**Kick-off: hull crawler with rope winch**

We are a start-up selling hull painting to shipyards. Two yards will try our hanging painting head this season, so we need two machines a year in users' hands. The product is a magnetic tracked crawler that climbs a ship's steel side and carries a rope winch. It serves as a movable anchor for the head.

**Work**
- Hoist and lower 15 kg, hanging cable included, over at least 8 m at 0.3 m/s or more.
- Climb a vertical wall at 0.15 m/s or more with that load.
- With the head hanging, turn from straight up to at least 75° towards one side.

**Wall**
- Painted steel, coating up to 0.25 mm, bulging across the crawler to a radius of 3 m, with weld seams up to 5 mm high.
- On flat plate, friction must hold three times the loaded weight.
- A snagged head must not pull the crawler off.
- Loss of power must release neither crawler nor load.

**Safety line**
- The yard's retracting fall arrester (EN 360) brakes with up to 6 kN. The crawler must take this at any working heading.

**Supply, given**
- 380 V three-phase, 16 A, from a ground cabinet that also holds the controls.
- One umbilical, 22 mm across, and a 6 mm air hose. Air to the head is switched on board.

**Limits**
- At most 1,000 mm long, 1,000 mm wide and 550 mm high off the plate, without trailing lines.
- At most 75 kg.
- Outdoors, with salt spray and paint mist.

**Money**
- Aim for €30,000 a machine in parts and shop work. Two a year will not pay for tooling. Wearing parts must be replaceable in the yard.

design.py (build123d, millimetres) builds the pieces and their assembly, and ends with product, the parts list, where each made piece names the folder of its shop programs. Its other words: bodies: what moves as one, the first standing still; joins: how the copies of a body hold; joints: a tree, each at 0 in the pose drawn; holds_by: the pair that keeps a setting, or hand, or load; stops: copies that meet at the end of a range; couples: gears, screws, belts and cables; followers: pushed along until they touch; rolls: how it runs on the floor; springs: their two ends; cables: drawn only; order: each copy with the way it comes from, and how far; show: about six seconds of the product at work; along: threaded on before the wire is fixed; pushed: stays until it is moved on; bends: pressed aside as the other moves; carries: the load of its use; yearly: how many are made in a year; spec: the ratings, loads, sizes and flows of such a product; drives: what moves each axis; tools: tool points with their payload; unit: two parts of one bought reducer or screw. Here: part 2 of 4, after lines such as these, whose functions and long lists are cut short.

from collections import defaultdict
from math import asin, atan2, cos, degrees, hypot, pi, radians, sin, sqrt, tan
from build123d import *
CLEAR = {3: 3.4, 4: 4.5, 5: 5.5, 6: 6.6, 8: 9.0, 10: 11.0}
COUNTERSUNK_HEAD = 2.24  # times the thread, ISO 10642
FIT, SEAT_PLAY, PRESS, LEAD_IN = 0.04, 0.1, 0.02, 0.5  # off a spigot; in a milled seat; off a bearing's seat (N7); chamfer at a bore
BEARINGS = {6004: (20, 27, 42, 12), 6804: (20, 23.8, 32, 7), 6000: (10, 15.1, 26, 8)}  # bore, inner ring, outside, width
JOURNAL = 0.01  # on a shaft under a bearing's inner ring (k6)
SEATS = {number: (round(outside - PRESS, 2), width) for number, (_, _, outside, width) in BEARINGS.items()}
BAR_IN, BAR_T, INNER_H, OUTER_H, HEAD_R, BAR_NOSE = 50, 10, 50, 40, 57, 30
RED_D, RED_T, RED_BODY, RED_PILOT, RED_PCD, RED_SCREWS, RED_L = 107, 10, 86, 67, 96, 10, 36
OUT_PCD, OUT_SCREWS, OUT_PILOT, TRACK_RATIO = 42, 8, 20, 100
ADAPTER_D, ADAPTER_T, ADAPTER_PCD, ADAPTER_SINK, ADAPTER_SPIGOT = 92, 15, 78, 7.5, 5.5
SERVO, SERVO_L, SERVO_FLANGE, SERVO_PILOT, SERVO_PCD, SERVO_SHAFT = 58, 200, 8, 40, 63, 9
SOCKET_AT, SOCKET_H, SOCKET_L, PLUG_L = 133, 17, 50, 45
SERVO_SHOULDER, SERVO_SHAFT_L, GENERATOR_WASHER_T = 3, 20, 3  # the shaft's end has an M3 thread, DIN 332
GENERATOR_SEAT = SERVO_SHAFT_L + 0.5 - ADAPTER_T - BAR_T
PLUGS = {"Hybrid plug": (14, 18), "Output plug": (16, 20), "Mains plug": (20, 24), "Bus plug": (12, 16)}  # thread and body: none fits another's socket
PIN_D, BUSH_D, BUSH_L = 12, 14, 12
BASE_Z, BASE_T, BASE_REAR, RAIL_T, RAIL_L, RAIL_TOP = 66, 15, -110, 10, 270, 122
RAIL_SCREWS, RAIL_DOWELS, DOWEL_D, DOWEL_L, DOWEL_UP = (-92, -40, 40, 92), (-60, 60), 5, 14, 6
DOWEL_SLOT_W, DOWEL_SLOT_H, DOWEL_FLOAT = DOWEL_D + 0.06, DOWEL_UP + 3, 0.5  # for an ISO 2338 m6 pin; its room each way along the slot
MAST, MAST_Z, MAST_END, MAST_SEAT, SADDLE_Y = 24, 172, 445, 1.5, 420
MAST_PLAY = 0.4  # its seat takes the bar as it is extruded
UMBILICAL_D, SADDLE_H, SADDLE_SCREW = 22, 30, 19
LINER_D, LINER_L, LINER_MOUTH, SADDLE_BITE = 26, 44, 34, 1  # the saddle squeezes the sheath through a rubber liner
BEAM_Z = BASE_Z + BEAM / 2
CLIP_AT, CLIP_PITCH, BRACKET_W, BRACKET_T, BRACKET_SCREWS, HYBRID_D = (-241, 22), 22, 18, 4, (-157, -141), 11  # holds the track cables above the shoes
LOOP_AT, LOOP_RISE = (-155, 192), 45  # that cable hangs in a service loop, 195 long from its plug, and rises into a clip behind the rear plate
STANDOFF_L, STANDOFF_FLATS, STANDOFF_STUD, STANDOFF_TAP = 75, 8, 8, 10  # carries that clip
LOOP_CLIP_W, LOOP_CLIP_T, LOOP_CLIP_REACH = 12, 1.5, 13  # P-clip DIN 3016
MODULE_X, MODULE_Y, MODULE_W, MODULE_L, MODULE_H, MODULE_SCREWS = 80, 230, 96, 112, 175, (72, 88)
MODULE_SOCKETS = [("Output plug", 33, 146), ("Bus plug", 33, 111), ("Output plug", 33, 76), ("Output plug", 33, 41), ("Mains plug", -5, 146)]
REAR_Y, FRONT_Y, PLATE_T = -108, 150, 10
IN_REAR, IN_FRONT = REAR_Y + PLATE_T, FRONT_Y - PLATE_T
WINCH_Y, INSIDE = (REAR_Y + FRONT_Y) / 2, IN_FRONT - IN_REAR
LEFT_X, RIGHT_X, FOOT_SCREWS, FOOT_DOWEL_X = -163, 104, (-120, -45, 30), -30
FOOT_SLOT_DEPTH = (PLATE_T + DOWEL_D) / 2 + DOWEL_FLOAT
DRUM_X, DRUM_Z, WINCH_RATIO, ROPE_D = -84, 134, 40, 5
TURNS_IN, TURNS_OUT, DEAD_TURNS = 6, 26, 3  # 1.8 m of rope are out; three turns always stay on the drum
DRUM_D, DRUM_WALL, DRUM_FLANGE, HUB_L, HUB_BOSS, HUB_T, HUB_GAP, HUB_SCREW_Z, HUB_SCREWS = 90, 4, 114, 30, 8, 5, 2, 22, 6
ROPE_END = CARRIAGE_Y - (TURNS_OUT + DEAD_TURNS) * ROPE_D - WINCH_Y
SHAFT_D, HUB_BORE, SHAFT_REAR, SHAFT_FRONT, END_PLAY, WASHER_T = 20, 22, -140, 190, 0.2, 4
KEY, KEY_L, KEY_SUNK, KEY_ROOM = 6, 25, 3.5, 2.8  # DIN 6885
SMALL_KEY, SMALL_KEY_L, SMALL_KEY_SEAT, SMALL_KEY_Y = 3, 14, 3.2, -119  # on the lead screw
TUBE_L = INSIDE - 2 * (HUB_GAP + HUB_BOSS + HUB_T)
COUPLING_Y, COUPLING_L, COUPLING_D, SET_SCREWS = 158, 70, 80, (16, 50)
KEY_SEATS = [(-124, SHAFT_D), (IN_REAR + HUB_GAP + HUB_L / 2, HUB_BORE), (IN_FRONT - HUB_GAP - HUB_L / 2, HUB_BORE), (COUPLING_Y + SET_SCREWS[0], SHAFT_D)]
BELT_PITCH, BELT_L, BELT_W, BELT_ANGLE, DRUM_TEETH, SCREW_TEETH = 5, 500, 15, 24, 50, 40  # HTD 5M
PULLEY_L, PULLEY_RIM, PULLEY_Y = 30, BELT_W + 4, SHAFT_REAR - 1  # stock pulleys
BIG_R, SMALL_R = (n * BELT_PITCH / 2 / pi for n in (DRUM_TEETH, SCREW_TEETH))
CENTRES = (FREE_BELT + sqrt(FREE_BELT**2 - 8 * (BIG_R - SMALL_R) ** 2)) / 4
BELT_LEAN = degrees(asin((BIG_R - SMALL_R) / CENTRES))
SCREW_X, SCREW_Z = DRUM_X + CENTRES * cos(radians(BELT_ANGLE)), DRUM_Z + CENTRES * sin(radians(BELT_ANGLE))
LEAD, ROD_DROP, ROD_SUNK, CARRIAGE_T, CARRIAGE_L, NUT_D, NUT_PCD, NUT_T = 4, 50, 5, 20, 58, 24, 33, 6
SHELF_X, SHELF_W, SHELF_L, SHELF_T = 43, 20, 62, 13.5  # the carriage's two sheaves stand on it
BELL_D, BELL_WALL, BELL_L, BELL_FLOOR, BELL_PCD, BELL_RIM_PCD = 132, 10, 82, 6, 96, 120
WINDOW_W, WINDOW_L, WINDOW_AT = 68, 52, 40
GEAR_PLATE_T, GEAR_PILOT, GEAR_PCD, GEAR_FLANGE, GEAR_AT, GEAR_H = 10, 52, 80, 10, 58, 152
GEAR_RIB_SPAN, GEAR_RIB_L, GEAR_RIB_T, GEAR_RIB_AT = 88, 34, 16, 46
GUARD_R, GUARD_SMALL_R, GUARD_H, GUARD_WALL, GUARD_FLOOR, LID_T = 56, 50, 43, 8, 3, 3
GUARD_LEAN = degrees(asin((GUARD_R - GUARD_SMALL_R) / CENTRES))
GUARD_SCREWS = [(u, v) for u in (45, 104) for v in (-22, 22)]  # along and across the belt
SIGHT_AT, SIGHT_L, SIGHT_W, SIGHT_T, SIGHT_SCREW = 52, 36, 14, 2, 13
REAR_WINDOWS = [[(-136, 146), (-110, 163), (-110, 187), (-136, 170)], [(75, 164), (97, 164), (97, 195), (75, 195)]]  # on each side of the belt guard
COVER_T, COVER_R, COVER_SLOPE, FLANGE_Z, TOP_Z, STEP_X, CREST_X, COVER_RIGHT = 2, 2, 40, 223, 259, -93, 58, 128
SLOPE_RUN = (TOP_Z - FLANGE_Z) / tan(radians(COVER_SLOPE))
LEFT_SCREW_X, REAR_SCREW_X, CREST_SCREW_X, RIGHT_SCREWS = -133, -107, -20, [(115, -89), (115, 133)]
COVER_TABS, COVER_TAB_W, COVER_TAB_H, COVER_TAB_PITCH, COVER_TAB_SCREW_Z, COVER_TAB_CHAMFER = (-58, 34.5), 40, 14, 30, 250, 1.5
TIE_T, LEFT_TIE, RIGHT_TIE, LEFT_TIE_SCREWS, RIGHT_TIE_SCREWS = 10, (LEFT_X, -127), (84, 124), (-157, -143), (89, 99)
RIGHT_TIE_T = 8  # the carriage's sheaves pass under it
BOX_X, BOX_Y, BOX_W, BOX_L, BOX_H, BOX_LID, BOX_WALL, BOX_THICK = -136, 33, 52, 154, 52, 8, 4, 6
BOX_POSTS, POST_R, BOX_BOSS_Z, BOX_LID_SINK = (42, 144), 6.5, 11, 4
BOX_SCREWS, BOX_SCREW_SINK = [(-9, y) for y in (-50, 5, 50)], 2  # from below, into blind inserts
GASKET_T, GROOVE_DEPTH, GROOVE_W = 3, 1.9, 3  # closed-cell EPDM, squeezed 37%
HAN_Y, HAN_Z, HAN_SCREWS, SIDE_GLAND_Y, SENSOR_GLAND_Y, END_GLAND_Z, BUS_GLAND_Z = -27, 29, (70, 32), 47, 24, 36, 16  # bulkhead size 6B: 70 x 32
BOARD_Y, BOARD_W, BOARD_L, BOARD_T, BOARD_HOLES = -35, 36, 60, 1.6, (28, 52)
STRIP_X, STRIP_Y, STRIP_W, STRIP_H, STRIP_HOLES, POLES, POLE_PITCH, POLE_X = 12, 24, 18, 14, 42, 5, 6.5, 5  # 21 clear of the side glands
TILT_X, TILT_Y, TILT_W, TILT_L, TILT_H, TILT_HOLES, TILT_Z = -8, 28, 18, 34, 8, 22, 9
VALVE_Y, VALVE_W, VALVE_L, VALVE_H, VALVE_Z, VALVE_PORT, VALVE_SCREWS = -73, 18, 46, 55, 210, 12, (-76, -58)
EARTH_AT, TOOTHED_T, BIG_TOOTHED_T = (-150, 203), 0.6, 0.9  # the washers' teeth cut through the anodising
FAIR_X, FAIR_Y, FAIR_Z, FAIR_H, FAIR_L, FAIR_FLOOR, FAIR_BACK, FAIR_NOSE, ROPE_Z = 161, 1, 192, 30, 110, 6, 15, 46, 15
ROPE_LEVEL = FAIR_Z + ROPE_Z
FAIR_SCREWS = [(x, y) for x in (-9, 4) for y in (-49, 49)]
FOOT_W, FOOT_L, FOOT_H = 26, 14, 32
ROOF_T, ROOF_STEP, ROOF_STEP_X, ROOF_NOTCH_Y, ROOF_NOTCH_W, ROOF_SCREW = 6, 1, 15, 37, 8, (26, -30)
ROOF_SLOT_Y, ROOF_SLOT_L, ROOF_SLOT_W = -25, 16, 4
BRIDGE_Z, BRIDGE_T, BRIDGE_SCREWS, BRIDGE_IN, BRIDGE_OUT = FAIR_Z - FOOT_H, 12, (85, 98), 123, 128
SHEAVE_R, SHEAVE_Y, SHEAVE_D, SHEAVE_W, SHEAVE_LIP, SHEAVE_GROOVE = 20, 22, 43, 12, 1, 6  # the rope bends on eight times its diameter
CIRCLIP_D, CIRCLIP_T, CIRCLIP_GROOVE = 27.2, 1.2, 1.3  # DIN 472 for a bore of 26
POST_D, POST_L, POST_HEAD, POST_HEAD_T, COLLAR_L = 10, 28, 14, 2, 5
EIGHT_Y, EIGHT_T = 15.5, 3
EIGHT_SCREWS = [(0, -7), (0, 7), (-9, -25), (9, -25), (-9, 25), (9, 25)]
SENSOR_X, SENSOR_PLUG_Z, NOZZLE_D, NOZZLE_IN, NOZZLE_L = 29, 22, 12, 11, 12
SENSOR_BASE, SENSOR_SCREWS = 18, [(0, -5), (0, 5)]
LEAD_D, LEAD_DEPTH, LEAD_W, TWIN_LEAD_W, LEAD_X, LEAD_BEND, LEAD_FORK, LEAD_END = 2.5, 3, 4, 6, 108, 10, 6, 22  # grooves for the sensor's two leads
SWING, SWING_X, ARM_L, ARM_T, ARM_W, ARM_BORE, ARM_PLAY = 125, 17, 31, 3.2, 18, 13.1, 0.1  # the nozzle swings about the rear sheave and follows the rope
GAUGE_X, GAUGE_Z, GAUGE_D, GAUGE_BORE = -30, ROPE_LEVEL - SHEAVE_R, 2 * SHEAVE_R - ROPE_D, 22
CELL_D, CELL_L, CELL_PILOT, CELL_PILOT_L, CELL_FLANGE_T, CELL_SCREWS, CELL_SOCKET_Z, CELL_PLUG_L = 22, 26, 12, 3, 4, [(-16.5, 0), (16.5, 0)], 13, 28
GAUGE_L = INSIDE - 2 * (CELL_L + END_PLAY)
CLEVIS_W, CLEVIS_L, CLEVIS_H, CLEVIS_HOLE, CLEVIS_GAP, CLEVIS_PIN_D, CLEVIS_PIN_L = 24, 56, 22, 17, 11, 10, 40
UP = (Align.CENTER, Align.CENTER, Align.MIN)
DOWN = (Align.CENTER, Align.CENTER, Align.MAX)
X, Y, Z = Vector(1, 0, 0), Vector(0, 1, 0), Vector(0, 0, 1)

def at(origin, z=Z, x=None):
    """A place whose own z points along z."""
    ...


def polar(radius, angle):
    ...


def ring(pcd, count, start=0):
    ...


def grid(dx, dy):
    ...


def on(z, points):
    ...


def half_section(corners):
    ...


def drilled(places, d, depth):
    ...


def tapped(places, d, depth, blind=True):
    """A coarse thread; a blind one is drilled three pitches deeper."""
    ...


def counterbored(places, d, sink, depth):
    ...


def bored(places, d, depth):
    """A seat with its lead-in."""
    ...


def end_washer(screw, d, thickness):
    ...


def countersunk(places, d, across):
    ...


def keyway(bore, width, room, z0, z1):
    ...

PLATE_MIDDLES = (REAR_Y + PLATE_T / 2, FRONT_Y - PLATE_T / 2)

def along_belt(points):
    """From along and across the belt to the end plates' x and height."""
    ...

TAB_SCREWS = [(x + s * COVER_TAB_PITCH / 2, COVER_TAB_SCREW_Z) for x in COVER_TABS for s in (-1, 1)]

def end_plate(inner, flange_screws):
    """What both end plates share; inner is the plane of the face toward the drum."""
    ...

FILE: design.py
def make_rear_plate():
    with BuildPart() as plate:
        face = end_plate(Plane((0, 0, 0), X, -Z), (LEFT_SCREW_X, REAR_SCREW_X))
        bored([face(DRUM_X, DRUM_Z)], *SEATS[6804])
        drilled([face(DRUM_X, DRUM_Z)], 27, PLATE_T)
        tapped(on(PLATE_T, along_belt(GUARD_SCREWS)), 4, PLATE_T, blind=False)
        tapped(on(PLATE_T, [LOOP_AT]), 5, PLATE_T, blind=False)
        with BuildSketch() as windows:
            for corners in REAR_WINDOWS:
                Polygon(*corners, align=None)
            fillet(windows.vertices(), 4.5)
        extrude(amount=PLATE_T, mode=Mode.SUBTRACT)
        with BuildSketch():  # the dowel's slot, open toward the drum
            with Locations((FOOT_DOWEL_X, BASE_Z)):
                SlotOverall(2 * DOWEL_SLOT_H, DOWEL_SLOT_W, rotation=90)
        extrude(amount=FOOT_SLOT_DEPTH, mode=Mode.SUBTRACT)
        chamfer(plate.edges(Select.LAST).filter_by(Axis.Z).group_by(Axis.Y)[0], LEAD_IN)
    return plate.part


def make_front_plate():
    with BuildPart() as plate:
        face = end_plate(Plane.XY.offset(PLATE_T), (LEFT_SCREW_X,))
        bored([face(DRUM_X, DRUM_Z), at((DRUM_X, DRUM_Z, 0), -Z)], SEATS[6804][0], PLATE_T)
        tapped(on(PLATE_T, [(DRUM_X + x, DRUM_Z + z) for x, z in ring(BELL_PCD, 4, 45)] + [EARTH_AT]), 5, PLATE_T, blind=False)
        with BuildSketch():  # the mast's seat
            with Locations((0, MAST_Z)):
                RectangleRounded(MAST + MAST_PLAY, MAST + 9, 4.2)
        extrude(amount=MAST_SEAT, mode=Mode.SUBTRACT)
        drilled([face(0, MAST_Z), face(0, BEAM_Z)], CLEAR[10], PLATE_T)
        drilled([at((FOOT_DOWEL_X, BASE_Z, PLATE_T / 2), -Y)], DOWEL_D, DOWEL_UP + 3)
        tapped(on(PLATE_T, TAB_SCREWS), 3, PLATE_T, blind=False)
        with BuildSketch(Plane.YZ):  # room for the bends of the cover's tabs
            Polygon((TOP_Z - COVER_TAB_CHAMFER, 0), (TOP_Z, 0), (TOP_Z, COVER_TAB_CHAMFER), align=None)
        extrude(amount=RIGHT_X, both=True, mode=Mode.SUBTRACT)
    return plate.part


def tie_bar(span, screws, thickness):
    with Locations((span[0], 0, 0)):
        Box(span[1] - span[0], INSIDE, thickness, align=(Align.MIN, Align.CENTER, Align.CENTER))
    tapped([at((x, s * INSIDE / 2, 0), Y * s) for x in screws for s in (-1, 1)], 4, 11.5)


def make_left_tie_bar():
    with BuildPart() as bar:
        tie_bar(LEFT_TIE, LEFT_TIE_SCREWS, TIE_T)
        counterbored([at((BOX_X + x, BOX_Y + y - WINCH_Y, -TIE_T / 2), -Z) for x, y in BOX_SCREWS], 4, BOX_SCREW_SINK, TIE_T)
        tapped([at((LEFT_X, y - WINCH_Y, 0), -X) for y in VALVE_SCREWS], 4, 9)
        tapped(on(TIE_T / 2, [(x, CLIP_AT[1] - WINCH_Y) for x in BRACKET_SCREWS]), 4, TIE_T, blind=False)
    return bar.part


def lead_way(s):
    """The corners of a sensor lead's groove in the right tie bar, toward the front (1) or the rear (-1)."""
    start, end = FAIR_Y - WINCH_Y + s * LEAD_FORK, s * (INSIDE / 2 - LEAD_END)
    return [(RIGHT_TIE[1] + LEAD_W, start), (LEAD_X, start), (LEAD_X, end), (RIGHT_TIE[0] - LEAD_W, end)]


def make_right_tie_bar():
    with BuildPart() as bar:
        tie_bar(RIGHT_TIE, RIGHT_TIE_SCREWS, RIGHT_TIE_T)
        tapped(on(RIGHT_TIE_T / 2, [(x, y - WINCH_Y) for x, y in RIGHT_SCREWS]), 4, RIGHT_TIE_T, blind=False)
        for s in (-1, 1):  # the cover's flange shuts the leads in
            with BuildSketch(Plane.XY.offset(RIGHT_TIE_T / 2)):
                with BuildLine():
                    FilletPolyline(*lead_way(s), radius=LEAD_BEND)
                trace(line_width=LEAD_W)
            extrude(amount=LEAD_DEPTH, dir=-Z, mode=Mode.SUBTRACT)
    return bar.part


def stepped(steps, start):
    """A shaft from (diameter, y where it ends), measured from its start."""
    corners, z = [(0, 0)], 0
    for k, (d, end) in enumerate(steps):
        rises, falls = k == 0 or steps[k - 1][0] < d, k == len(steps) - 1 or steps[k + 1][0] < d
        corners += [(d / 2, z, 0.4) if rises else (d / 2, z), (d / 2, end - start, 0.4) if falls else (d / 2, end - start)]
        z = end - start
    return corners + [(0, z)]


DRUM_SHAFT = stepped([(SHAFT_D + JOURNAL, IN_REAR), (HUB_BORE - FIT, IN_REAR + HUB_GAP + HUB_L), (24, IN_FRONT - HUB_GAP - HUB_L - SEAT_PLAY),
                      (HUB_BORE - FIT, IN_FRONT - END_PLAY), (SHAFT_D + JOURNAL, SHAFT_FRONT)], SHAFT_REAR)


def make_drum_shaft():
    with BuildPart() as shaft:
        revolve(half_section(DRUM_SHAFT), Axis.Z)
        for y, d in KEY_SEATS:
            with BuildSketch(Plane((0, d / 2 - KEY_SUNK, y - SHAFT_REAR), Z, Y)):
                SlotOverall(KEY_L, KEY)
            extrude(amount=KEY, mode=Mode.SUBTRACT)
        tapped([Rot(180, 0, 0)], 8, 16)
    return shaft.part


HUB_R, HUB_HOLES, KNOT_D = DRUM_D / 2 - DRUM_WALL - 2 * FIT, 58, 12
KEYHOLE_L, KEYHOLE_D, KEYHOLE_MOUTH, NOTCH_FLOOR = 9, 13, 10, 20
NOTCH_W = KEYHOLE_L + KEYHOLE_D + 1
DRUM_HUB = [(HUB_BORE / 2, 0, LEAD_IN), (19, 0, 1), (19, HUB_BOSS), (DRUM_FLANGE / 2, HUB_BOSS, 1), (DRUM_FLANGE / 2, HUB_BOSS + HUB_T, 1), (HUB_R, HUB_BOSS + HUB_T),
            (HUB_R, HUB_L, 1), (HUB_BORE / 2, HUB_L, LEAD_IN)]


def radial(radius, z):
    return [at((x * radius, y * radius, z), (x, y, 0), Z) for x, y in ring(2, HUB_SCREWS)]

def make_drum_hub():
    with BuildPart() as hub:
        revolve(half_section(DRUM_HUB), Axis.Z)
        keyway(HUB_BORE, KEY, KEY_ROOM, 0, HUB_L)
        drilled(on(HUB_L, ring(HUB_HOLES, HUB_SCREWS, 30)), 16, HUB_L)
        with BuildSketch(Plane.XY.offset(HUB_BOSS + HUB_T)):  # room for the rope's knot, under the whole keyhole
            with Locations((0, HUB_R)):
                RectangleRounded(NOTCH_W, 2 * (HUB_R - NOTCH_FLOOR), KEYHOLE_D / 2)
        extrude(amount=HUB_L, mode=Mode.SUBTRACT)
        tapped(radial(HUB_R, HUB_SCREW_Z), 4, 9.5)
    return hub.part


DRUM_TUBE = [(DRUM_D / 2 - DRUM_WALL, -TUBE_L / 2, LEAD_IN), (DRUM_D / 2, -TUBE_L / 2, LEAD_IN), (DRUM_D / 2, TUBE_L / 2, LEAD_IN), (DRUM_D / 2 - DRUM_WALL, TUBE_L / 2, LEAD_IN)]
TUBE_SCREW_Z, TUBE_SINK = INSIDE / 2 - HUB_GAP - HUB_SCREW_Z, 9.4


def make_drum_tube():
    with BuildPart() as tube:
        revolve(half_section(DRUM_TUBE), Axis.Z)
        screws = radial(DRUM_D / 2, TUBE_SCREW_Z) + radial(DRUM_D / 2, -TUBE_SCREW_Z)
        drilled(screws, CLEAR[4], DRUM_WALL + 1)
        countersunk(screws, CLEAR[4], TUBE_SINK)  # the rope lies over them
        countersunk([at((-KEYHOLE_L / 2, DRUM_D / 2, ROPE_END), Y)], ROPE_D + 1, KEYHOLE_MOUTH)
        with BuildSketch(Plane((-KEYHOLE_L / 2, DRUM_D / 2, ROPE_END), X, Y)):  # the knot on the rope's end hooks in from outside
            with Locations((KEYHOLE_L, 0)):
                Circle(KEYHOLE_D / 2)
            with Locations((KEYHOLE_L / 2, 0)):
                SlotCenterToCenter(KEYHOLE_L, ROPE_D + 1)
        extrude(amount=-2 * DRUM_WALL, mode=Mode.SUBTRACT)
    return tube.part


DRUM_WASHER, SCREW_WASHER = end_washer(8, 28, WASHER_T), end_washer(4, 16, WASHER_T)  # hold the pulleys on their shafts


def make_drum_washer():
    with BuildPart() as washer:
        revolve(half_section(DRUM_WASHER), Axis.Z)
    return washer.part


def make_screw_washer():
    with BuildPart() as washer:
        revolve(half_section(SCREW_WASHER), Axis.Z)
    return washer.part


DRUM_SPACER_L = IN_REAR - BEARINGS[6804][3] - PULLEY_Y - PULLEY_L
DRUM_SPACER = [(10.05, 0, 0.3), (11.8, 0, 0.3), (11.8, DRUM_SPACER_L, 0.3), (10.05, DRUM_SPACER_L, 0.3)]  # from the inner ring to the pulley


def make_drum_spacer():
    with BuildPart() as spacer:
        revolve(half_section(DRUM_SPACER), Axis.Z)
    return spacer.part


SHEAVE_SEAT_R, GAUGE_SEAT_Z = SEATS[6000][0] / 2, GAUGE_L / 2 - SEATS[6000][1]  # N7 in roller and sheaves, whose outer rings turn under the load
GAUGE_END = [(GAUGE_D / 2, GAUGE_L / 2, LEAD_IN), (SHEAVE_SEAT_R, GAUGE_L / 2, LEAD_IN), (SHEAVE_SEAT_R, GAUGE_SEAT_Z), (GAUGE_BORE / 2, GAUGE_SEAT_Z)]
MEASURING_ROLLER = [(r, -z, *more) for r, z, *more in reversed(GAUGE_END)] + GAUGE_END


def make_measuring_roller():  # also lifts the rope over the lead screw
    with BuildPart() as roller:
        revolve(half_section(MEASURING_ROLLER), Axis.Z)
    return roller.part


SHELF_Y = ROPE_LEVEL - BEARINGS[6000][3] / 2 - COLLAR_L - SHELF_T - SCREW_Z


def make_carriage():  # lays the rope on the drum; the rope passes in front of the nut
    with BuildPart() as carriage:
        with BuildSketch(Plane.XY.offset(CARRIAGE_L / 2)) as outline:
            Circle(22)
            with Locations((0, -ROD_DROP / 2)):
                SlotCenterToCenter(ROD_DROP, NUT_D, rotation=90)
            with Locations((0, SHELF_Y)):
                Rectangle(SHELF_X + SHELF_W / 2, SHELF_T, align=(Align.MIN, Align.MIN))
            fillet(outline.vertices().filter_by(lambda v: 20 < hypot(v.X, v.Y) < 23 and (v.X > 0 or v.Y < -10)), 4.2)
        extrude(amount=-CARRIAGE_T)
        with Locations((0, -ROD_DROP, 0)):
            Cylinder(NUT_D / 2, CARRIAGE_L)
        with Locations((SHELF_X, SHELF_Y, 0)):
            Box(SHELF_W, SHELF_T, SHELF_L, align=(Align.CENTER, Align.MIN, Align.CENTER))
        bored([Pos(0, 0, CARRIAGE_L / 2)], NUT_D, CARRIAGE_T)
        bored([at((0, -ROD_DROP, s * CARRIAGE_L / 2), Z * s) for s in (-1, 1)], BUSH_D, CARRIAGE_L / 2)
        tapped(on(CARRIAGE_L / 2, ring(NUT_PCD, 4, 45)), 4, 12)
        drilled([at((SHELF_X, SHELF_Y + SHELF_T, s * SHEAVE_Y), Y) for s in (-1, 1)], POST_D, SHELF_T)
    return carriage.part


BELL_IN, BELL_PILOT = BELL_D / 2 - BELL_WALL, (SEATS[6804][0] - FIT) / 2
BELL_HOUSING = [(13, -3), (BELL_PILOT, -3, LEAD_IN), (BELL_PILOT, 0), (BELL_D / 2, 0, LEAD_IN), (BELL_D / 2, BELL_L, LEAD_IN), (BELL_IN, BELL_L, LEAD_IN), (BELL_IN, BELL_FLOOR), (13, BELL_FLOOR)]


def make_bell_housing():
    with BuildPart() as bell:
        revolve(half_section(BELL_HOUSING), Axis.Z)
        for side in (Plane.XZ, Plane.YZ):
            with BuildSketch(side):
                with Locations((0, WINDOW_AT)):
                    RectangleRounded(WINDOW_W, WINDOW_L, 8)
            extrude(amount=BELL_D, both=True, mode=Mode.SUBTRACT)
        drilled(on(BELL_FLOOR, ring(BELL_PCD, 4, 45)), CLEAR[5], BELL_FLOOR)
        tapped(on(BELL_L, ring(BELL_RIM_PCD, 4, 45)), 4, 12)
    return bell.part


GEARBOX_PLATE = [(GEAR_PILOT / 2, -2, LEAD_IN), (BELL_IN - FIT / 2, -2, LEAD_IN), (BELL_IN - FIT / 2, 0), (BELL_D / 2, 0, LEAD_IN), (BELL_D / 2, GEAR_PLATE_T, 2), (GEAR_PILOT / 2, GEAR_PLATE_T, LEAD_IN)]


def make_gearbox_plate():
    with BuildPart() as plate:
        revolve(half_section(GEARBOX_PLATE), Axis.Z)
        drilled(on(GEAR_PLATE_T, ring(BELL_RIM_PCD, 4, 45)), CLEAR[4], GEAR_PLATE_T)
        tapped(on(GEAR_PLATE_T, ring(GEAR_PCD, 4, 45)), 5, GEAR_PLATE_T + 2, blind=False)
    return plate.part


def two_lobes(big, small):
    """Two circles, on the drum and on the lead screw, and their tangents."""
    lean = degrees(asin((big - small) / CENTRES))
    (x0, y0), (x1, y1) = polar(big, 90 - lean), polar(small, 90 - lean)
    with BuildSketch(mode=Mode.PRIVATE) as lobes:
        with BuildLine():
            ThreePointArc((x0, y0), (-big, 0), (x0, -y0))
            Line((x0, -y0), (CENTRES + x1, -y1))
            ThreePointArc((CENTRES + x1, -y1), (CENTRES + small, 0), (CENTRES + x1, y1))
            Line((CENTRES + x1, y1), (x0, y0))
        make_face()
    return lobes.sketch


LID_SCREWS = [polar(GUARD_R - GUARD_WALL / 2, a) for a in (90, 180, 270)] + [(CENTRES + x, y) for x, y in (polar(GUARD_SMALL_R - GUARD_WALL / 2, a) for a in (-80, 0, 80))]
SIGHT = Rot(0, 0, -GUARD_LEAN) * at((SIGHT_AT, GUARD_R, GUARD_H / 2), Y, X)


def make_belt_guard():
    with BuildPart() as guard:
        extrude(two_lobes(GUARD_R, GUARD_SMALL_R), amount=GUARD_H)
        extrude(Pos(0, 0, GUARD_FLOOR) * two_lobes(GUARD_R - GUARD_WALL, GUARD_SMALL_R - GUARD_WALL), amount=GUARD_H, mode=Mode.SUBTRACT)
        drilled(on(GUARD_FLOOR, [(0, 0), (CENTRES, 0)]), 60, GUARD_FLOOR)
        drilled(on(GUARD_FLOOR, GUARD_SCREWS), CLEAR[4], GUARD_FLOOR)
        tapped(on(GUARD_H, LID_SCREWS), 3, 7)
        drilled([SIGHT], 10, GUARD_WALL)  # for a belt tension gauge
        tapped([SIGHT * Pos(s * SIGHT_SCREW, 0, 0) for s in (-1, 1)], 3, GUARD_WALL, blind=False)
    return guard.part


def make_guard_lid():
    with BuildPart() as lid:
        extrude(two_lobes(GUARD_R, GUARD_SMALL_R), amount=LID_T)
        drilled(on(LID_T, LID_SCREWS), CLEAR[3], LID_T)
    return lid.part


def make_sight_plate():
    with BuildPart() as plate:
        with BuildSketch():
            RectangleRounded(SIGHT_L, SIGHT_W, 3)
            RectangleRounded(9, 8, 1.5, mode=Mode.SUBTRACT)
        extrude(amount=SIGHT_T)
        drilled(on(SIGHT_T, [(s * SIGHT_SCREW, 0) for s in (-1, 1)]), CLEAR[3], SIGHT_T)
    return plate.part


COVER_LINE = [(STEP_X, 2), (STEP_X, TOP_Z - FLANGE_Z), (CREST_X, TOP_Z - FLANGE_Z), (CREST_X + SLOPE_RUN, 0), (COVER_RIGHT, 0)]  # the middle of the sheet
COVER_L, COVER_CORNER = FRONT_Y - REAR_Y, 6
PLATE_SCREWS = [(LEFT_SCREW_X, y) for y in PLATE_MIDDLES] + [(REAR_SCREW_X, PLATE_MIDDLES[0])]
CREST_SCREWS = [(CREST_SCREW_X, y) for y in PLATE_MIDDLES]
COVER_HOLES = [(x, y - WINCH_Y) for x, y in RIGHT_SCREWS + CREST_SCREWS]
TAB_ROOT = COVER_L / 2 - COVER_R


def make_cover():  # lifts off with the junction box in place
    top = TOP_Z - FLANGE_Z
    with BuildPart() as cover:
        with BuildSketch(Plane.XZ):
            with BuildLine():
                FilletPolyline(*COVER_LINE, radius=COVER_R + COVER_T / 2)
            trace(line_width=COVER_T)
        extrude(amount=COVER_L / 2, both=True)
        fillet(cover.edges().filter_by(Axis.Z).group_by(Axis.X)[-1], COVER_CORNER)
        with Locations(*[(x, TAB_ROOT, top) for x in COVER_TABS]):  # bend reliefs
            Box(COVER_TAB_W + 2 * COVER_T, COVER_R, COVER_T, align=(Align.CENTER, Align.MIN, Align.CENTER), mode=Mode.SUBTRACT)
        with BuildSketch(*[Plane.YZ.offset(x) for x in COVER_TABS]):
            with BuildLine():
                FilletPolyline((TAB_ROOT - 1, top), ((COVER_L + COVER_T) / 2, top), ((COVER_L + COVER_T) / 2, top - COVER_TAB_H), radius=COVER_R + COVER_T / 2)
            trace(line_width=COVER_T)
        extrude(amount=COVER_TAB_W / 2, both=True)
        drilled(on(top + COVER_T, COVER_HOLES), CLEAR[4], TOP_Z)
        drilled([at((x, COVER_L / 2 + COVER_T, z - FLANGE_Z - COVER_T / 2), Y) for x, z in TAB_SCREWS], CLEAR[3], COVER_T)
    return cover.part


def make_box_plate():
    left, right = LEFT_X + 0.5, STEP_X - 3
    with BuildPart() as plate:
        with BuildSketch() as outline:
            with Locations(((left + right) / 2, WINCH_Y)):
                Rectangle(right - left, COVER_L)
            fillet(outline.vertices().group_by(Axis.X)[0], COVER_CORNER)
        extrude(amount=COVER_T)
        drilled(on(COVER_T, PLATE_SCREWS + [(BOX_X + x, BOX_Y + y) for x, y in BOX_SCREWS]), CLEAR[4], COVER_T)
    return plate.part


# ---------------------------------------------------------------- fairlead and rope end
def make_fairlead_bridge():
    rear, front, half = IN_REAR - FAIR_Y, IN_FRONT - FAIR_Y, FAIR_L / 2 + 2
    inner, waist, outer, nose = BRIDGE_SCREWS[0] - 6 - FAIR_X, BRIDGE_IN - FAIR_X, BRIDGE_OUT - FAIR_X, FOOT_W - FAIR_BACK + 2
    with BuildPart() as bridge:
        with BuildSketch() as outline:
            Polygon((inner, rear), (outer, rear), (-6, -half), (nose, -half), (nose, half), (outer, front), (inner, front), (inner, front - 22), (waist, half), (waist, -half), (inner, rear + 22), align=None)
            fillet(outline.vertices().filter_by(lambda v: rear + 1 < v.Y < front - 1), 6.5)
        extrude(amount=-BRIDGE_T)
        tapped(on(0, FAIR_SCREWS), 5, BRIDGE_T, blind=False)
        tapped([at((x - FAIR_X, y, -BRIDGE_T / 2), Y * s) for x in BRIDGE_SCREWS for y, s in ((rear, -1), (front, 1))], 6, 17)
    return bridge.part


POSTS = [(SWING_X, -SHEAVE_R), (0, SHEAVE_Y)]


def fairlead_outline():
    with BuildSketch(mode=Mode.PRIVATE) as outline:
        with Locations((FAIR_NOSE, 0)):
            Rectangle(FAIR_NOSE + FAIR_BACK, FAIR_L, align=(Align.MAX, Align.CENTER))
        chamfer(outline.vertices().group_by(Axis.X)[-1], 12)
        fillet(outline.vertices().group_by(Axis.X)[0], 3)
    return outline.sketch


def make_fairlead_body():  # stands on two feet; its two pillars are the stops of the nozzle's arm
    wall, inner = SHEAVE_Y + SHEAVE_D / 2 + 0.5, SHEAVE_R - ARM_W / 2
    stop = lambda y: SWING_X + (inner + (y + SHEAVE_R) * -cos(radians(SWING))) / sin(radians(SWING))
    with BuildPart() as body:
        extrude(fairlead_outline(), amount=FAIR_H - ROOF_T)
        with BuildSketch():
            with Locations(*[(FOOT_W / 2 - FAIR_BACK, s * (FAIR_L - FOOT_L) / 2) for s in (-1, 1)]):
                RectangleRounded(FOOT_W, FOOT_L, 3)
        extrude(amount=-FOOT_H)
        with BuildSketch(Plane.XY.offset(FAIR_FLOOR)) as room:
            Polygon((-FAIR_L, -wall), (stop(-wall), -wall), (stop(-FAIR_L), -FAIR_L), (FAIR_L, -FAIR_L), (FAIR_L, ARM_W / 2), (SHEAVE_D / 2 + 1, ARM_W / 2),
                    (SHEAVE_D / 2 + 1, wall), (-FAIR_L, wall), align=None)
            fillet(room.vertices().group_by(Axis.Y)[-1].sort_by(Axis.X)[-1], 8)
        extrude(amount=FAIR_H, mode=Mode.SUBTRACT)
        drilled(on(FAIR_H, FAIR_SCREWS), CLEAR[5], FAIR_H + FOOT_H)
        bored(on(FAIR_FLOOR, POSTS), POST_D, FAIR_FLOOR)
    return body.part


def make_fairlead_roof():
    with BuildPart() as roof:
        extrude(fairlead_outline(), amount=ROOF_T)
        with BuildSketch():
            with Locations(*[(-FAIR_BACK, s * ROOF_NOTCH_Y) for s in (-1, 1)]):
                SlotOverall(2 * (FAIR_BACK + ROOF_STEP_X), ROOF_NOTCH_W)
        extrude(amount=ROOF_T, mode=Mode.SUBTRACT)
        with Locations(*[(ROOF_STEP_X, s * (ROOF_NOTCH_Y + FAIR_L / 2), ROOF_T) for s in (-1, 1)]):
            Box(FAIR_L, FAIR_L, ROOF_STEP, align=(Align.MAX, Align.CENTER, Align.MAX), mode=Mode.SUBTRACT)
        drilled(on(ROOF_T, FAIR_SCREWS), CLEAR[5], ROOF_T)
        drilled(on(ROOF_T, POSTS), POST_HEAD + 0.5, POST_HEAD_T)
        drilled(on(ROOF_T, POSTS), POST_D, ROOF_T)
        with BuildSketch(Plane.XY.offset(ROOF_T)):
            with Locations((FAIR_NOSE, ROOF_SLOT_Y)):
                SlotOverall(2 * ROOF_SLOT_L, ROOF_SLOT_W)
        extrude(amount=-ROOF_STEP, mode=Mode.SUBTRACT)
        with Locations((SENSOR_X, 0, ROOF_T)):  # the rope sensor's seat, and the groove that clocks it and takes its leads
            drilled([Location()], SENSOR_BASE, LEAD_DEPTH)
            Box(FAIR_L, TWIN_LEAD_W, LEAD_DEPTH, align=(Align.MAX, Align.CENTER, Align.MAX), mode=Mode.SUBTRACT)
        screws = [at((SENSOR_X + x, y, 0), -Z) for x, y in SENSOR_SCREWS]
        drilled(screws, CLEAR[3], ROOF_T)
        countersunk(screws, CLEAR[3], COUNTERSUNK_HEAD * 3)
        tapped(on(ROOF_T, EIGHT_SCREWS + [ROOF_SCREW]), 3, ROOF_T, blind=False)
    return roof.part


SHEAVE_MIDDLE, CIRCLIP_Z, SHEAVE_ROOT = SHEAVE_LIP + BEARINGS[6000][3] / 2, SHEAVE_LIP + BEARINGS[6000][3], SHEAVE_R - ROPE_D / 2
SHEAVE = [(11, 0), (SHEAVE_D / 2, 0, LEAD_IN), (SHEAVE_D / 2, SHEAVE_W, LEAD_IN), (SHEAVE_SEAT_R, SHEAVE_W, 0.3), (SHEAVE_SEAT_R, SHEAVE_LIP), (11, SHEAVE_LIP)]
SHEAVE_PIN_R, POST_SHANK = (POST_D - FIT / 2) / 2, POST_L - POST_HEAD_T
SHEAVE_POST = [(0, -POST_SHANK), (SHEAVE_PIN_R, -POST_SHANK, LEAD_IN), (SHEAVE_PIN_R, 0), (POST_HEAD / 2, 0), (POST_HEAD / 2, POST_HEAD_T, 0.3), (0, POST_HEAD_T)]
COLLAR_NECK, COLLAR_STEP = (ARM_BORE - SEAT_PLAY) / 2, ARM_T + 2 * ARM_PLAY
BEARING_COLLAR = [(5.05, 0, 0.2), (COLLAR_NECK, 0, 0.2), (COLLAR_NECK, COLLAR_STEP), (7.5, COLLAR_STEP), (7.5, COLLAR_L, 0.2), (5.05, COLLAR_L, 0.2)]  # bears on an inner ring only


def make_sheave():
    with BuildPart() as sheave:
        revolve(half_section(SHEAVE), Axis.Z)
        with BuildSketch(Plane.XZ):
            with Locations((SHEAVE_D / 2 + 5, SHEAVE_MIDDLE)):
                SlotOverall(2 * (SHEAVE_D / 2 + 5 - SHEAVE_ROOT), SHEAVE_GROOVE)
        revolve(axis=Axis.Z, mode=Mode.SUBTRACT)
        drilled([Pos(0, 0, CIRCLIP_Z + CIRCLIP_GROOVE)], CIRCLIP_D, CIRCLIP_GROOVE)
    return sheave.part


def make_sheave_post():
    with BuildPart() as post:
        revolve(half_section(SHEAVE_POST), Axis.Z)
        tapped([at((0, 0, -POST_SHANK), -Z)], 4, 9)
    return post.part


def make_bearing_collar():
    with BuildPart() as collar:
        revolve(half_section(BEARING_COLLAR), Axis.Z)
    return collar.part


ARM_ROPE_Z = ROPE_Z - FAIR_FLOOR - ARM_PLAY
ARM_H = FAIR_H - ROOF_T - FAIR_FLOOR - ARM_PLAY - 0.5


def make_nozzle_arm():
    inner, outer, hub = SHEAVE_R - ARM_W / 2, SHEAVE_R + ARM_W / 2, ARM_BORE / 2 + 3
    with BuildPart() as arm:
        with BuildSketch() as outline:
            Circle(hub)
            Polygon(polar(hub, 150), polar(hub, -30), (hub + 6, inner), (ARM_L, inner), (ARM_L, outer), (hub + 2, outer), align=None)
            fillet(outline.vertices().filter_by(lambda v: hub < v.X < ARM_L - 1 and v.Y > inner - 1), 5)
        extrude(amount=ARM_T)
        with Locations((ARM_L, SHEAVE_R, 0)):
            Box(NOZZLE_IN, ARM_W, ARM_H, align=(Align.MAX, Align.CENTER, Align.MIN))
        drilled([Pos(0, 0, ARM_T)], ARM_BORE, ARM_T)
        drilled([at((ARM_L, SHEAVE_R, ARM_ROPE_Z), X)], NOZZLE_D, NOZZLE_IN)
    return arm.part


HAWSE_BORE, HAWSE_IN_R, HAWSE_OUT_R, SHANK_R = 7, 2, 5, NOZZLE_D / 2 + PRESS
ROPE_NOZZLE = [(HAWSE_BORE / 2, -NOZZLE_IN), (SHANK_R, -NOZZLE_IN, 0.3), (SHANK_R, 0), (9, 0), (9, NOZZLE_L, 0.3), (HAWSE_BORE / 2, NOZZLE_L)]


def make_rope_nozzle():  # only keeps a slack rope on the sheave
    with BuildPart() as nozzle:
        revolve(half_section(ROPE_NOZZLE), Axis.Z)
        for end, radius in ((0, HAWSE_IN_R), (-1, HAWSE_OUT_R)):
            fillet(nozzle.edges().group_by(Axis.Z)[end].sort_by(SortBy.RADIUS)[0], radius)
    return nozzle.part


def make_sheave_plate():  # keeps both posts and the sensor's leads down
    with BuildPart() as plate:
        with BuildSketch():
            with GridLocations(0, 2 * EIGHT_Y, 1, 2):
                RectangleRounded(34, 29, 8)
            Rectangle(22, 12)
        extrude(amount=EIGHT_T)
        drilled(on(EIGHT_T, EIGHT_SCREWS + grid(16, 28)), CLEAR[3], EIGHT_T)
    return plate.part


def make_rope_clevis():  # forked for the rope's eye; the load's fork straddles its other end
    with BuildPart() as clevis:
        with BuildSketch():
            SlotOverall(CLEVIS_L, CLEVIS_H)
        extrude(amount=CLEVIS_W / 2, both=True)
        Box(CLEVIS_L, CLEVIS_H, CLEVIS_GAP, align=(Align.MIN, Align.CENTER, Align.CENTER), mode=Mode.SUBTRACT)
        drilled([Pos(CLEVIS_HOLE, 0, CLEVIS_W / 2)], CLEAR[6], CLEVIS_W / 2)
        tapped([Pos(CLEVIS_HOLE, 0, 0)], 6, CLEVIS_W / 2, blind=False)
        drilled([Pos(-CLEVIS_HOLE, 0, CLEVIS_W / 2)], CLEVIS_PIN_D, CLEVIS_W)
    return clevis.part


THIMBLE_H = (CLEVIS_GAP - FIT) / 2
ROPE_THIMBLE = [(CLEAR[6] / 2, -THIMBLE_H), (9, -THIMBLE_H, 0.3), (9, -4), (7.5, -2.5), (7.5, 2.5), (9, 4), (9, THIMBLE_H, 0.3), (CLEAR[6] / 2, THIMBLE_H)]


def make_rope_thimble():  # lies in the rope's eye, and takes the screw's clamping
    with BuildPart() as thimble:
        revolve(half_section(ROPE_THIMBLE), Axis.Z)
    return thimble.part


# ---------------------------------------------------------------- junction box
CAVITY_X = (BOX_THICK - BOX_WALL) / 2
BOARD_POSTS = [(CAVITY_X + x, BOARD_Y + y) for x, y in grid(*BOARD_HOLES)]
STRIP_POSTS = [(STRIP_X, STRIP_Y + s * STRIP_HOLES / 2) for s in (-1, 1)]
TILT_POSTS = [(TILT_X, TILT_Y + s * TILT_HOLES / 2) for s in (-1, 1)]
BOX_INSERTS = on(BOX_BOSS_Z, BOARD_POSTS + STRIP_POSTS) + on(TILT_Z, TILT_POSTS) + on(BOX_H, grid(*BOX_POSTS))
HAN = at((-BOX_W / 2, HAN_Y, HAN_Z), -X, -Y)
SMALL_GLANDS = [at((CAVITY_X, s * BOX_L / 2, END_GLAND_Z), Y * s) for s in (-1, 1)] + [at((-BOX_W / 2, SENSOR_GLAND_Y, HAN_Z), -X), at((CAVITY_X, BOX_L / 2, BUS_GLAND_Z), Y)]
SIDE_GLAND = at((-BOX_W / 2, SIDE_GLAND_Y, HAN_Z), -X)


def box_cavity(z):
    with BuildSketch(Plane.XY.offset(z), mode=Mode.PRIVATE) as cavity:
        with Locations((CAVITY_X, 0)):
            Rectangle(BOX_W - BOX_WALL - BOX_THICK, BOX_L - 2 * BOX_WALL)
        with Locations(*grid(*BOX_POSTS)):
            Circle(POST_R, mode=Mode.SUBTRACT)
    return cavity.sketch


def seal_band(margin):
    """Round the cavity and inside the lid's screws."""
    cavity = box_cavity(0)
    with BuildSketch(mode=Mode.PRIVATE) as band:
        offset(cavity, amount=GROOVE_W - margin, mode=Mode.ADD)
        offset(cavity, amount=margin, mode=Mode.SUBTRACT)
    return band.sketch


def make_junction_box():
    with BuildPart() as box:
        with BuildSketch():
            RectangleRounded(BOX_W, BOX_L, 4)
        extrude(amount=BOX_H)
        extrude(box_cavity(BOX_WALL), amount=BOX_H, mode=Mode.SUBTRACT)
        with Locations(*BOARD_POSTS, *STRIP_POSTS):
            Cylinder(4, BOX_BOSS_Z, align=UP)
        with Locations(*TILT_POSTS):
            Cylinder(4, TILT_Z, align=UP)
        drilled(BOX_INSERTS, 4, 6)
        with Locations(*BOX_SCREWS):
            Cylinder(5.5, 9, align=UP)
        drilled([at((x, y, 0), -Z) for x, y in BOX_SCREWS], 5, 7.5)
        with BuildSketch(Plane(HAN)):
            RectangleRounded(48, 33, 3)
        extrude(amount=-BOX_THICK, mode=Mode.SUBTRACT)
        drilled([HAN * place for place in on(0, grid(*HAN_SCREWS))], 4, BOX_THICK - 1)
        drilled(SMALL_GLANDS, 12.5, BOX_THICK)  # for M12 glands
        drilled([SIDE_GLAND], 16.5, BOX_THICK)  # for an M16 gland
        drilled([gland * Pos(0, 0, -BOX_WALL) for gland in (SMALL_GLANDS[2], SIDE_GLAND)], 25, BOX_THICK - BOX_WALL)  # seats of their nuts
    return box.part


def make_junction_lid():
    with BuildPart() as lid:
        with BuildSketch():
            RectangleRounded(BOX_W, BOX_L, 4)
        extrude(amount=BOX_LID)
        fillet(lid.faces().sort_by(Axis.Z)[-1].edges(), 1)
        extrude(seal_band(0), amount=GROOVE_DEPTH, mode=Mode.SUBTRACT)
        counterbored(on(BOX_LID, grid(*BOX_POSTS)), 3, BOX_LID_SINK, BOX_LID)
    return lid.part


def make_lid_gasket():  # drawn unsqueezed
    with BuildPart() as gasket:
        extrude(seal_band(0.2), amount=GASKET_T)
    return gasket.part


def make_valve_board():
    with BuildPart() as board:
        Box(BOARD_W, BOARD_L, BOARD_T, align=UP)
        drilled(on(BOARD_T, grid(*BOARD_HOLES)), 3.2, BOARD_T)
    return board.part


# ---------------------------------------------------------------- bought units
def make_servo():
    with BuildPart() as case:
        with BuildSketch():
            RectangleRounded(SERVO, SERVO, 5)
        extrude(amount=-SERVO_L)
        chamfer(case.faces().sort_by(Axis.Z)[0].edges(), 1.5)
        with BuildSketch(Plane.XY.offset(-SERVO_FLANGE)):  # corner channels for the screws
            with Locations(*grid(SERVO + 1, SERVO + 1)):
                RectangleRounded(24, 24, 3)
        extrude(amount=-SERVO_L, mode=Mode.SUBTRACT)
        with BuildSketch(Plane.XY.offset(-152), Plane.XY.offset(-95)):  # seams of the drive housing and the brake
            Rectangle(SERVO + 2, SERVO + 2)
            Rectangle(SERVO - 1.2, SERVO - 1.2, mode=Mode.SUBTRACT)
        extrude(amount=-2, mode=Mode.SUBTRACT)
        Cylinder((SERVO_PILOT - FIT) / 2, 2.5, align=UP)
        with Locations((0, 0, -SERVO_L)):
            Cylinder(11, 1, align=DOWN)
            with Locations((0, 22)):  # status lamps on their strip
                Box(26, 8, 0.5, align=DOWN)
                with GridLocations(8, 0, 3, 1):
                    Cylinder(2, 1, align=DOWN)
            with Locations(*grid(48, 26)):  # screws of the end cap
                Cylinder(2.5, 0.8, align=DOWN)
        with BuildSketch(Plane.XY.offset(-SERVO_L)):  # raised tab of the end cap
            with Locations((6, -8)):
                RectangleRounded(9, 38, 3)
        extrude(amount=-0.6)
        with BuildSketch(Plane(at((4, SERVO / 2, -24), Y))):  # rating plate
            RectangleRounded(20, 24, 2)
        extrude(amount=0.4)
        with Locations(*[at((-11, SERVO / 2, -z), Y) for z in (42, 97)]):  # screws of the housing
            Cylinder(2.5, 0.8, align=UP)
        drilled(on(0, ring(SERVO_PCD, 4, 45)), CLEAR[5], SERVO_FLANGE)
        drilled([Pos(0, 0, 2.5)], 12.1, 10.4)
        drilled([Pos(0, 0, -7.9)], 30.1, 80.2)
    return case.part

def make_servo_rotor():
    with BuildPart() as rotor:
        revolve(half_section([(0, -88), (15, -88), (15, -8), (6, -8), (6, SERVO_SHOULDER), (SERVO_SHAFT / 2, SERVO_SHOULDER), (SERVO_SHAFT / 2, SERVO_SHAFT_L, LEAD_IN), (0, SERVO_SHAFT_L)]), Axis.Z)
        with Locations((0, SERVO_SHAFT / 2 - 0.3, 12)):
            Box(3, 3, 12)
        tapped([Pos(0, 0, SERVO_SHAFT_L)], 3, 9, blind=False)
    return rotor.part


def make_servo_socket():
    with BuildPart() as socket:
        with BuildSketch():
            RectangleRounded(26, 26, 3)
        extrude(amount=3)
        with Locations(*on(3, grid(19, 19))):
            Cylinder(2.5, 1.5, align=UP)
        revolve(half_section([(0, 0), (9, 0), (9, SOCKET_H + 10, 3), (0, SOCKET_H + 10)]), Axis.Z)
        with Locations(at((0, 0, SOCKET_H), X)):
            Cylinder(8.5, 28, align=UP)
            with Locations((0, 0, 28)):
                Cylinder(10, SOCKET_L - 28, align=UP)
            Cylinder(PLUGS["Hybrid plug"][0] / 2, SOCKET_L + 8, align=UP)
    return socket.part


def make_plug(name):
    inner, outer = (d / 2 for d in PLUGS[name])
    with BuildPart() as plug:
        revolve(half_section([(inner, 0), (outer, 0), (outer, 32), (outer - 2, PLUG_L), (0, PLUG_L), (0, 9), (inner, 9)]), Axis.Z)
    return plug.part


def make_reducer_housing():
    with BuildPart() as housing:
        revolve(half_section([(31.5, -4), ((RED_PILOT - FIT) / 2, -4, LEAD_IN), ((RED_PILOT - FIT) / 2, 0), (RED_D / 2, 0), (RED_D / 2, RED_T), (RED_BODY / 2, RED_T), (RED_BODY / 2, RED_L - 3, 1),
                              (31.5, RED_L - 3), (31.5, 30), (35, 30), (35, 22), (31.5, 22)]), Axis.Z)
        drilled(on(RED_T, ring(RED_PCD, RED_SCREWS, 9)), CLEAR[5], RED_T)
    return housing.part


def make_flexspline():
    with BuildPart() as output:
        revolve(half_section([(30.5, 0), (31.45, 0), (31.45, 22.05), (34.95, 22.05), (34.95, 29.95), (31.45, 29.95), (31.45, RED_L), (OUT_PILOT / 2, RED_L, LEAD_IN), (OUT_PILOT / 2, 20), (30.5, 20)]), Axis.Z)
        tapped(on(RED_L, ring(OUT_PCD, OUT_SCREWS)), 8, 13, blind=False)
    return output.part


def make_wave_generator():
    hub = SERVO_SHOULDER - ADAPTER_T - BAR_T
    with BuildPart() as generator:
        revolve(half_section([(SERVO_SHAFT / 2, hub), (10, hub), (10, 1), (30.45, 1), (30.45, 10), (7.5, 10), (7.5, GENERATOR_SEAT), (SERVO_SHAFT / 2, GENERATOR_SEAT)]), Axis.Z)
        keyway(SERVO_SHAFT, 3, 1.4, hub, GENERATOR_SEAT)
    return generator.part


def make_gearbox_housing():
    neck = at((0, 0, GEAR_AT), Y, X)
    with BuildPart() as housing:
        with BuildSketch():
            RectangleRounded(72, 72, 8)
        extrude(amount=GEAR_FLANGE)
        revolve(half_section([(0, -4), ((GEAR_PILOT - FIT) / 2, -4), ((GEAR_PILOT - FIT) / 2, 0), (32, 0), (32, GEAR_AT + 34, 3), (0, GEAR_AT + 34)]), Axis.Z)
        with BuildSketch(Plane.XZ):  # a cast rib on each side
            with Locations((0, GEAR_RIB_AT)):
                RectangleRounded(GEAR_RIB_SPAN, GEAR_RIB_L, 4)
        extrude(amount=GEAR_RIB_T / 2, both=True)
        with Locations(neck):
            Cylinder(23, GEAR_H, align=UP)
        with BuildSketch(Plane(neck).offset(GEAR_H)):
            RectangleRounded(60, 60, 5)
        extrude(amount=-50)
        drilled(on(GEAR_FLANGE, ring(GEAR_PCD, 4, 45)), CLEAR[5], GEAR_FLANGE)
        drilled([at((0, 0, -4), -Z)], SHAFT_D + 0.1, GEAR_AT + 20)
        drilled([Pos(0, 0, 40.05)], 48.1, 10.1)
        top = neck * Pos(0, 0, GEAR_H)
        drilled([top], SERVO_PILOT, 3)
        drilled([top], 20.1, GEAR_H - 5)
        drilled([top * Pos(0, 0, -59.95)], 36.1, 10.1)
        tapped([top * place for place in on(0, ring(SERVO_PCD, 4, 45))], 5, 12, blind=False)
    return housing.part


def make_gearbox_output():
    with BuildPart() as shaft:
        revolve(half_section([(0, -40), (SHAFT_D / 2, -40, LEAD_IN), (SHAFT_D / 2, 30), (24, 30), (24, 40), (SHAFT_D / 2, 40), (SHAFT_D / 2, GEAR_AT + 15), (0, GEAR_AT + 15)]), Axis.Z)
        with Locations((0, SHAFT_D / 2 + KEY / 2 - KEY_SUNK, -26)):
            Box(KEY, KEY, KEY_L)
    return shaft.part


def make_gearbox_input():
    with BuildPart() as shaft:
        revolve(half_section([(SERVO_SHAFT / 2, 3.1), (10, 3.1), (10, 60), (18, 60), (18, 70), (10, 70), (10, GEAR_H - 11), (0, GEAR_H - 11), (0, 22), (SERVO_SHAFT / 2, 22)]), Axis.Z)
        keyway(SERVO_SHAFT, 3, 1.4, 3, 22)
    return shaft.part


def make_coupling():
    with BuildPart() as coupling:
        r = COUPLING_D / 2
        revolve(half_section([(SHAFT_D / 2, 0), (r - 6, 0, 1), (r - 6, 24), (r, 24, 1), (r, 33), (r - 2, 33), (r - 2, 37), (r, 37), (r, 54, 1), (r - 6, 54), (r - 6, COUPLING_L, 1), (SHAFT_D / 2, COUPLING_L)]), Axis.Z)
        keyway(SHAFT_D, KEY, KEY_ROOM, 0, COUPLING_L)
        tapped([at((0, r, z), Y) for z in SET_SCREWS], 6, r - 10, blind=False)
    return coupling.part


def belt_teeth():
    """Each tooth's place on the pitch line, x outward; and where the first on the small pulley lies."""
    wrap, straight = radians(180 + 2 * BELT_LEAN) * BIG_R, CENTRES * cos(radians(BELT_LEAN))
    back = radians(180 - 2 * BELT_LEAN) * SMALL_R
    teeth = []
    for s in range(0, BELT_L, BELT_PITCH):
        if s < wrap + straight:
            teeth.append(Rot(0, 0, 90 - BELT_LEAN + degrees(min(s, wrap) / BIG_R)) * Pos(BIG_R, max(s - wrap, 0)))
        else:
            s -= wrap + straight
            teeth.append(Pos(CENTRES, 0) * Rot(0, 0, BELT_LEAN - 90 + degrees(min(s, back) / SMALL_R)) * Pos(SMALL_R, max(s - back, 0)))
    return teeth, BELT_LEAN - 90 + degrees(-(wrap + straight) % BELT_PITCH / SMALL_R)


def make_belt():
    with BuildPart() as belt:
        with BuildSketch():
            add(two_lobes(BIG_R + 1.1, SMALL_R + 1.1))
            add(two_lobes(BIG_R - 0.57, SMALL_R - 0.57), mode=Mode.SUBTRACT)
            with Locations(*[tooth * Pos(-1.15, 0) for tooth in belt_teeth()[0]]):
                Circle(1.45)
        extrude(amount=BELT_W / 2, both=True)
    return belt.part


def make_pulley(teeth, phase, bore, hub, key, room):
    r, half = teeth * BELT_PITCH / 2 / pi, PULLEY_RIM / 2
    with BuildPart() as pulley:
        with BuildSketch():
            Circle(r - 0.57)
            with PolarLocations(r - 1.15, teeth, BELT_ANGLE + phase):
                Circle(1.6, mode=Mode.SUBTRACT)
        extrude(amount=half - 1, both=True)
        with Locations((0, 0, half - 0.5), (0, 0, 0.5 - half)):
            Cylinder(r + 2.5, 1)
        with Locations((0, 0, half)):
            Cylinder(hub / 2, PULLEY_L, align=DOWN)
        drilled([Pos(0, 0, half)], bore, PULLEY_L)
        keyway(bore, key, room, half - PULLEY_L, half)
    return pulley.part


def make_lead_screw():
    with BuildPart() as screw:
        revolve(half_section(stepped([(10 + JOURNAL, IN_REAR), (14, IN_REAR + 3), (16, IN_FRONT - 3), (14, IN_FRONT - END_PLAY), (10 + JOURNAL, IN_FRONT + 8)], SHAFT_REAR)), Axis.Z)
        with BuildSketch(Plane((0, SMALL_KEY_SEAT, SMALL_KEY_Y - SHAFT_REAR), Z, Y)):
            SlotOverall(SMALL_KEY_L, SMALL_KEY)
        extrude(amount=SMALL_KEY, mode=Mode.SUBTRACT)
        tapped([Rot(180, 0, 0)], 4, 10, blind=False)
    return screw.part


def make_lead_nut():
    with BuildPart() as nut:
        revolve(half_section([(8.05, -CARRIAGE_T), ((NUT_D - FIT) / 2, -CARRIAGE_T, LEAD_IN), ((NUT_D - FIT) / 2, 0), (21, 0), (21, NUT_T), (8.05, NUT_T)]), Axis.Z)
        drilled(on(NUT_T, ring(NUT_PCD, 4, 45)), CLEAR[4], NUT_T)
    return nut.part


def make_rope_winding():
    with BuildPart() as winding:
        with BuildSketch(Plane.XZ):
            with Locations(*[((DRUM_D + ROPE_D) / 2, -k * ROPE_D) for k in range(TURNS_OUT + DEAD_TURNS + 1)]):
                RectangleRounded(ROPE_D, ROPE_D, 2)
        revolve(axis=Axis.Z)
    return winding.part


def make_supply_module():
    with BuildPart() as module:
        Box(MODULE_W, MODULE_L, MODULE_H, align=UP)
        chamfer(module.edges().filter_by(Axis.Z), 2)
        with Locations((0, 0, MODULE_H)):
            with GridLocations(8, 0, 11, 1):
                Box(5, MODULE_L, 14, align=DOWN, mode=Mode.SUBTRACT)
        with Locations((MODULE_W / 2, 33, 0), (MODULE_W / 2, -38, 0)):  # seams of the side lid
            Box(1.6, 1.5, MODULE_H, align=UP, mode=Mode.SUBTRACT)
        for plug, x, z in MODULE_SOCKETS:
            with Locations(at((x, MODULE_L / 2, z), Y)):
                Cylinder(PLUGS[plug][1] / 2 + 1, 3, align=UP)
                Cylinder(PLUGS[plug][0] / 2, 11, align=UP)
        tapped([at((x, y, 0), -Z) for x, y in grid(*MODULE_SCREWS)], 5, 12, blind=False)
    return module.part


def make_module_lid():
    with BuildPart() as lid:
        Box(MODULE_L - 26, MODULE_H - 4, 1, align=UP)
        with Locations((14 - (MODULE_L - 26) / 2, 0, 1)):  # seam of the terminal cover, and its screws
            Box(1, MODULE_H, 0.5, align=DOWN, mode=Mode.SUBTRACT)
            with Locations(*[(-7, s * (MODULE_H / 2 - 12)) for s in (-1, 1)]):
                Cylinder(3, 1.2, align=UP)
    return lid.part


def make_umbilical_socket():
    with BuildPart() as socket:
        with BuildSketch():
            RectangleRounded(80, 43, 4)
        extrude(amount=4)
        with BuildSketch():
            RectangleRounded(58, 41, 4)
        extrude(amount=22)
        with BuildSketch(Plane.XZ.offset(21.6), Plane.XZ.offset(-23.6)):  # the two locking levers
            for s in (-1, 1):
                with Locations((s * 20, 22)):
                    SlotOverall(28, 10, rotation=90 - s * 15)
        extrude(amount=2)
        with Locations(*[at((s * 18, 0, 14), Y) for s in (-1, 1)]):
            Cylinder(3, 50)
        drilled(on(4, grid(*HAN_SCREWS)), CLEAR[3], 4)
    return socket.part


def make_umbilical_hood():
    with BuildPart() as hood:
        with BuildSketch(Plane.XZ) as side:
            Polygon((-30, 0), (30, 0), (30, 12), (22, 42), (-22, 42), (-30, 12), align=None)
        extrude(amount=21.5, both=True)
        fillet(hood.edges().filter_by(Axis.Y).group_by(Axis.Z)[-1], 4)
        with Locations(at((0, 0, 28), Y)):
            Cylinder(5, 44)
        drilled([Pos(0, 0, 42)], 32, 12)  # M32 x 1.5
    return hood.part


def make_gland(thread, flats, cap, height, cable):
    with BuildPart() as gland:
        with BuildSketch():
            RegularPolygon(flats / 2, 6, major_radius=False)
        extrude(amount=3.5)
        revolve(half_section([(0, -8), (thread / 2, -8), (thread / 2, 5.5), (cap / 2, 5.5), (cap / 2, height, 2.5), (0, height)]), Axis.Z)
        drilled([Pos(0, 0, height)], cable, height + 8)
    return gland.part


def pole(k):
    return (k - (POLES - 1) / 2) * POLE_PITCH


def make_terminal_strip():
    with BuildPart() as strip:
        Box(10, STRIP_HOLES + 8, 2, align=UP)
        with GridLocations(0, POLE_PITCH, 1, POLES):
            Box(STRIP_W, POLE_PITCH - 0.4, STRIP_H, align=UP)
        drilled(on(STRIP_H, [(s * POLE_X, pole(k)) for s in (-1, 1) for k in range(POLES)]), 3.2, 6)
        drilled(on(2, [(0, s * STRIP_HOLES / 2) for s in (-1, 1)]), CLEAR[3], 2)
    return strip.part


def make_saddle_liner():
    bore, mouth, end = (UMBILICAL_D - SADDLE_BITE) / 2, LINER_MOUTH / 2, LINER_L / 2
    with BuildPart() as liner:
        with BuildSketch(Plane.XZ) as half:
            Polygon((bore, -end), (mouth, -end), (mouth, -MAST / 2), (LINER_D / 2, -MAST / 2), (LINER_D / 2, MAST / 2), (mouth, MAST / 2), (mouth, end), (bore, end), align=None)
            fillet(half.vertices().group_by(Axis.X)[0], 5.5)
        revolve(axis=Axis.Z)
    return liner.part


def make_cable_clip():
    r = HYBRID_D / 2
    with BuildPart() as clip:
        with BuildSketch(Plane.XZ):
            Rectangle(CLIP_PITCH, 1.5, align=(Align.CENTER, Align.MIN))
            with Locations(*[(s * CLIP_PITCH / 2, r + 1.5) for s in (-1, 1)]):
                Circle(r + 1.5)
                Circle(r, mode=Mode.SUBTRACT)
        extrude(amount=6, both=True)
        drilled([Pos(0, 0, 1.5)], CLEAR[4], 1.5)
    return clip.part


def make_loop_clip():
    r = HYBRID_D / 2
    with BuildPart() as clip:
        with BuildSketch(Plane.XZ):
            with Locations((LOOP_CLIP_REACH, 0)):
                Rectangle(LOOP_CLIP_REACH + LOOP_CLIP_W / 2, LOOP_CLIP_T, align=(Align.MAX, Align.MIN))
            with Locations((LOOP_CLIP_REACH, -r)):
                Circle(r + LOOP_CLIP_T)
                Circle(r, mode=Mode.SUBTRACT)
        extrude(amount=LOOP_CLIP_W / 2, both=True)
        drilled([Pos(0, 0, LOOP_CLIP_T)], CLEAR[5], LOOP_CLIP_T)
    return clip.part


def make_clip_spacer():
    with BuildPart() as spacer:
        with BuildSketch():
            RegularPolygon(STANDOFF_FLATS / 2, 6, major_radius=False)
        extrude(amount=STANDOFF_L)
        Cylinder(5 / 2, STANDOFF_STUD, align=DOWN)
        chamfer(spacer.faces().sort_by(Axis.Z)[0].edges(), LEAD_IN)
        tapped([Pos(0, 0, STANDOFF_L)], 5, STANDOFF_TAP)
    return spacer.part


CELL_SOCKET = at((0, CELL_D / 2 + 2, CELL_SOCKET_Z), Y)
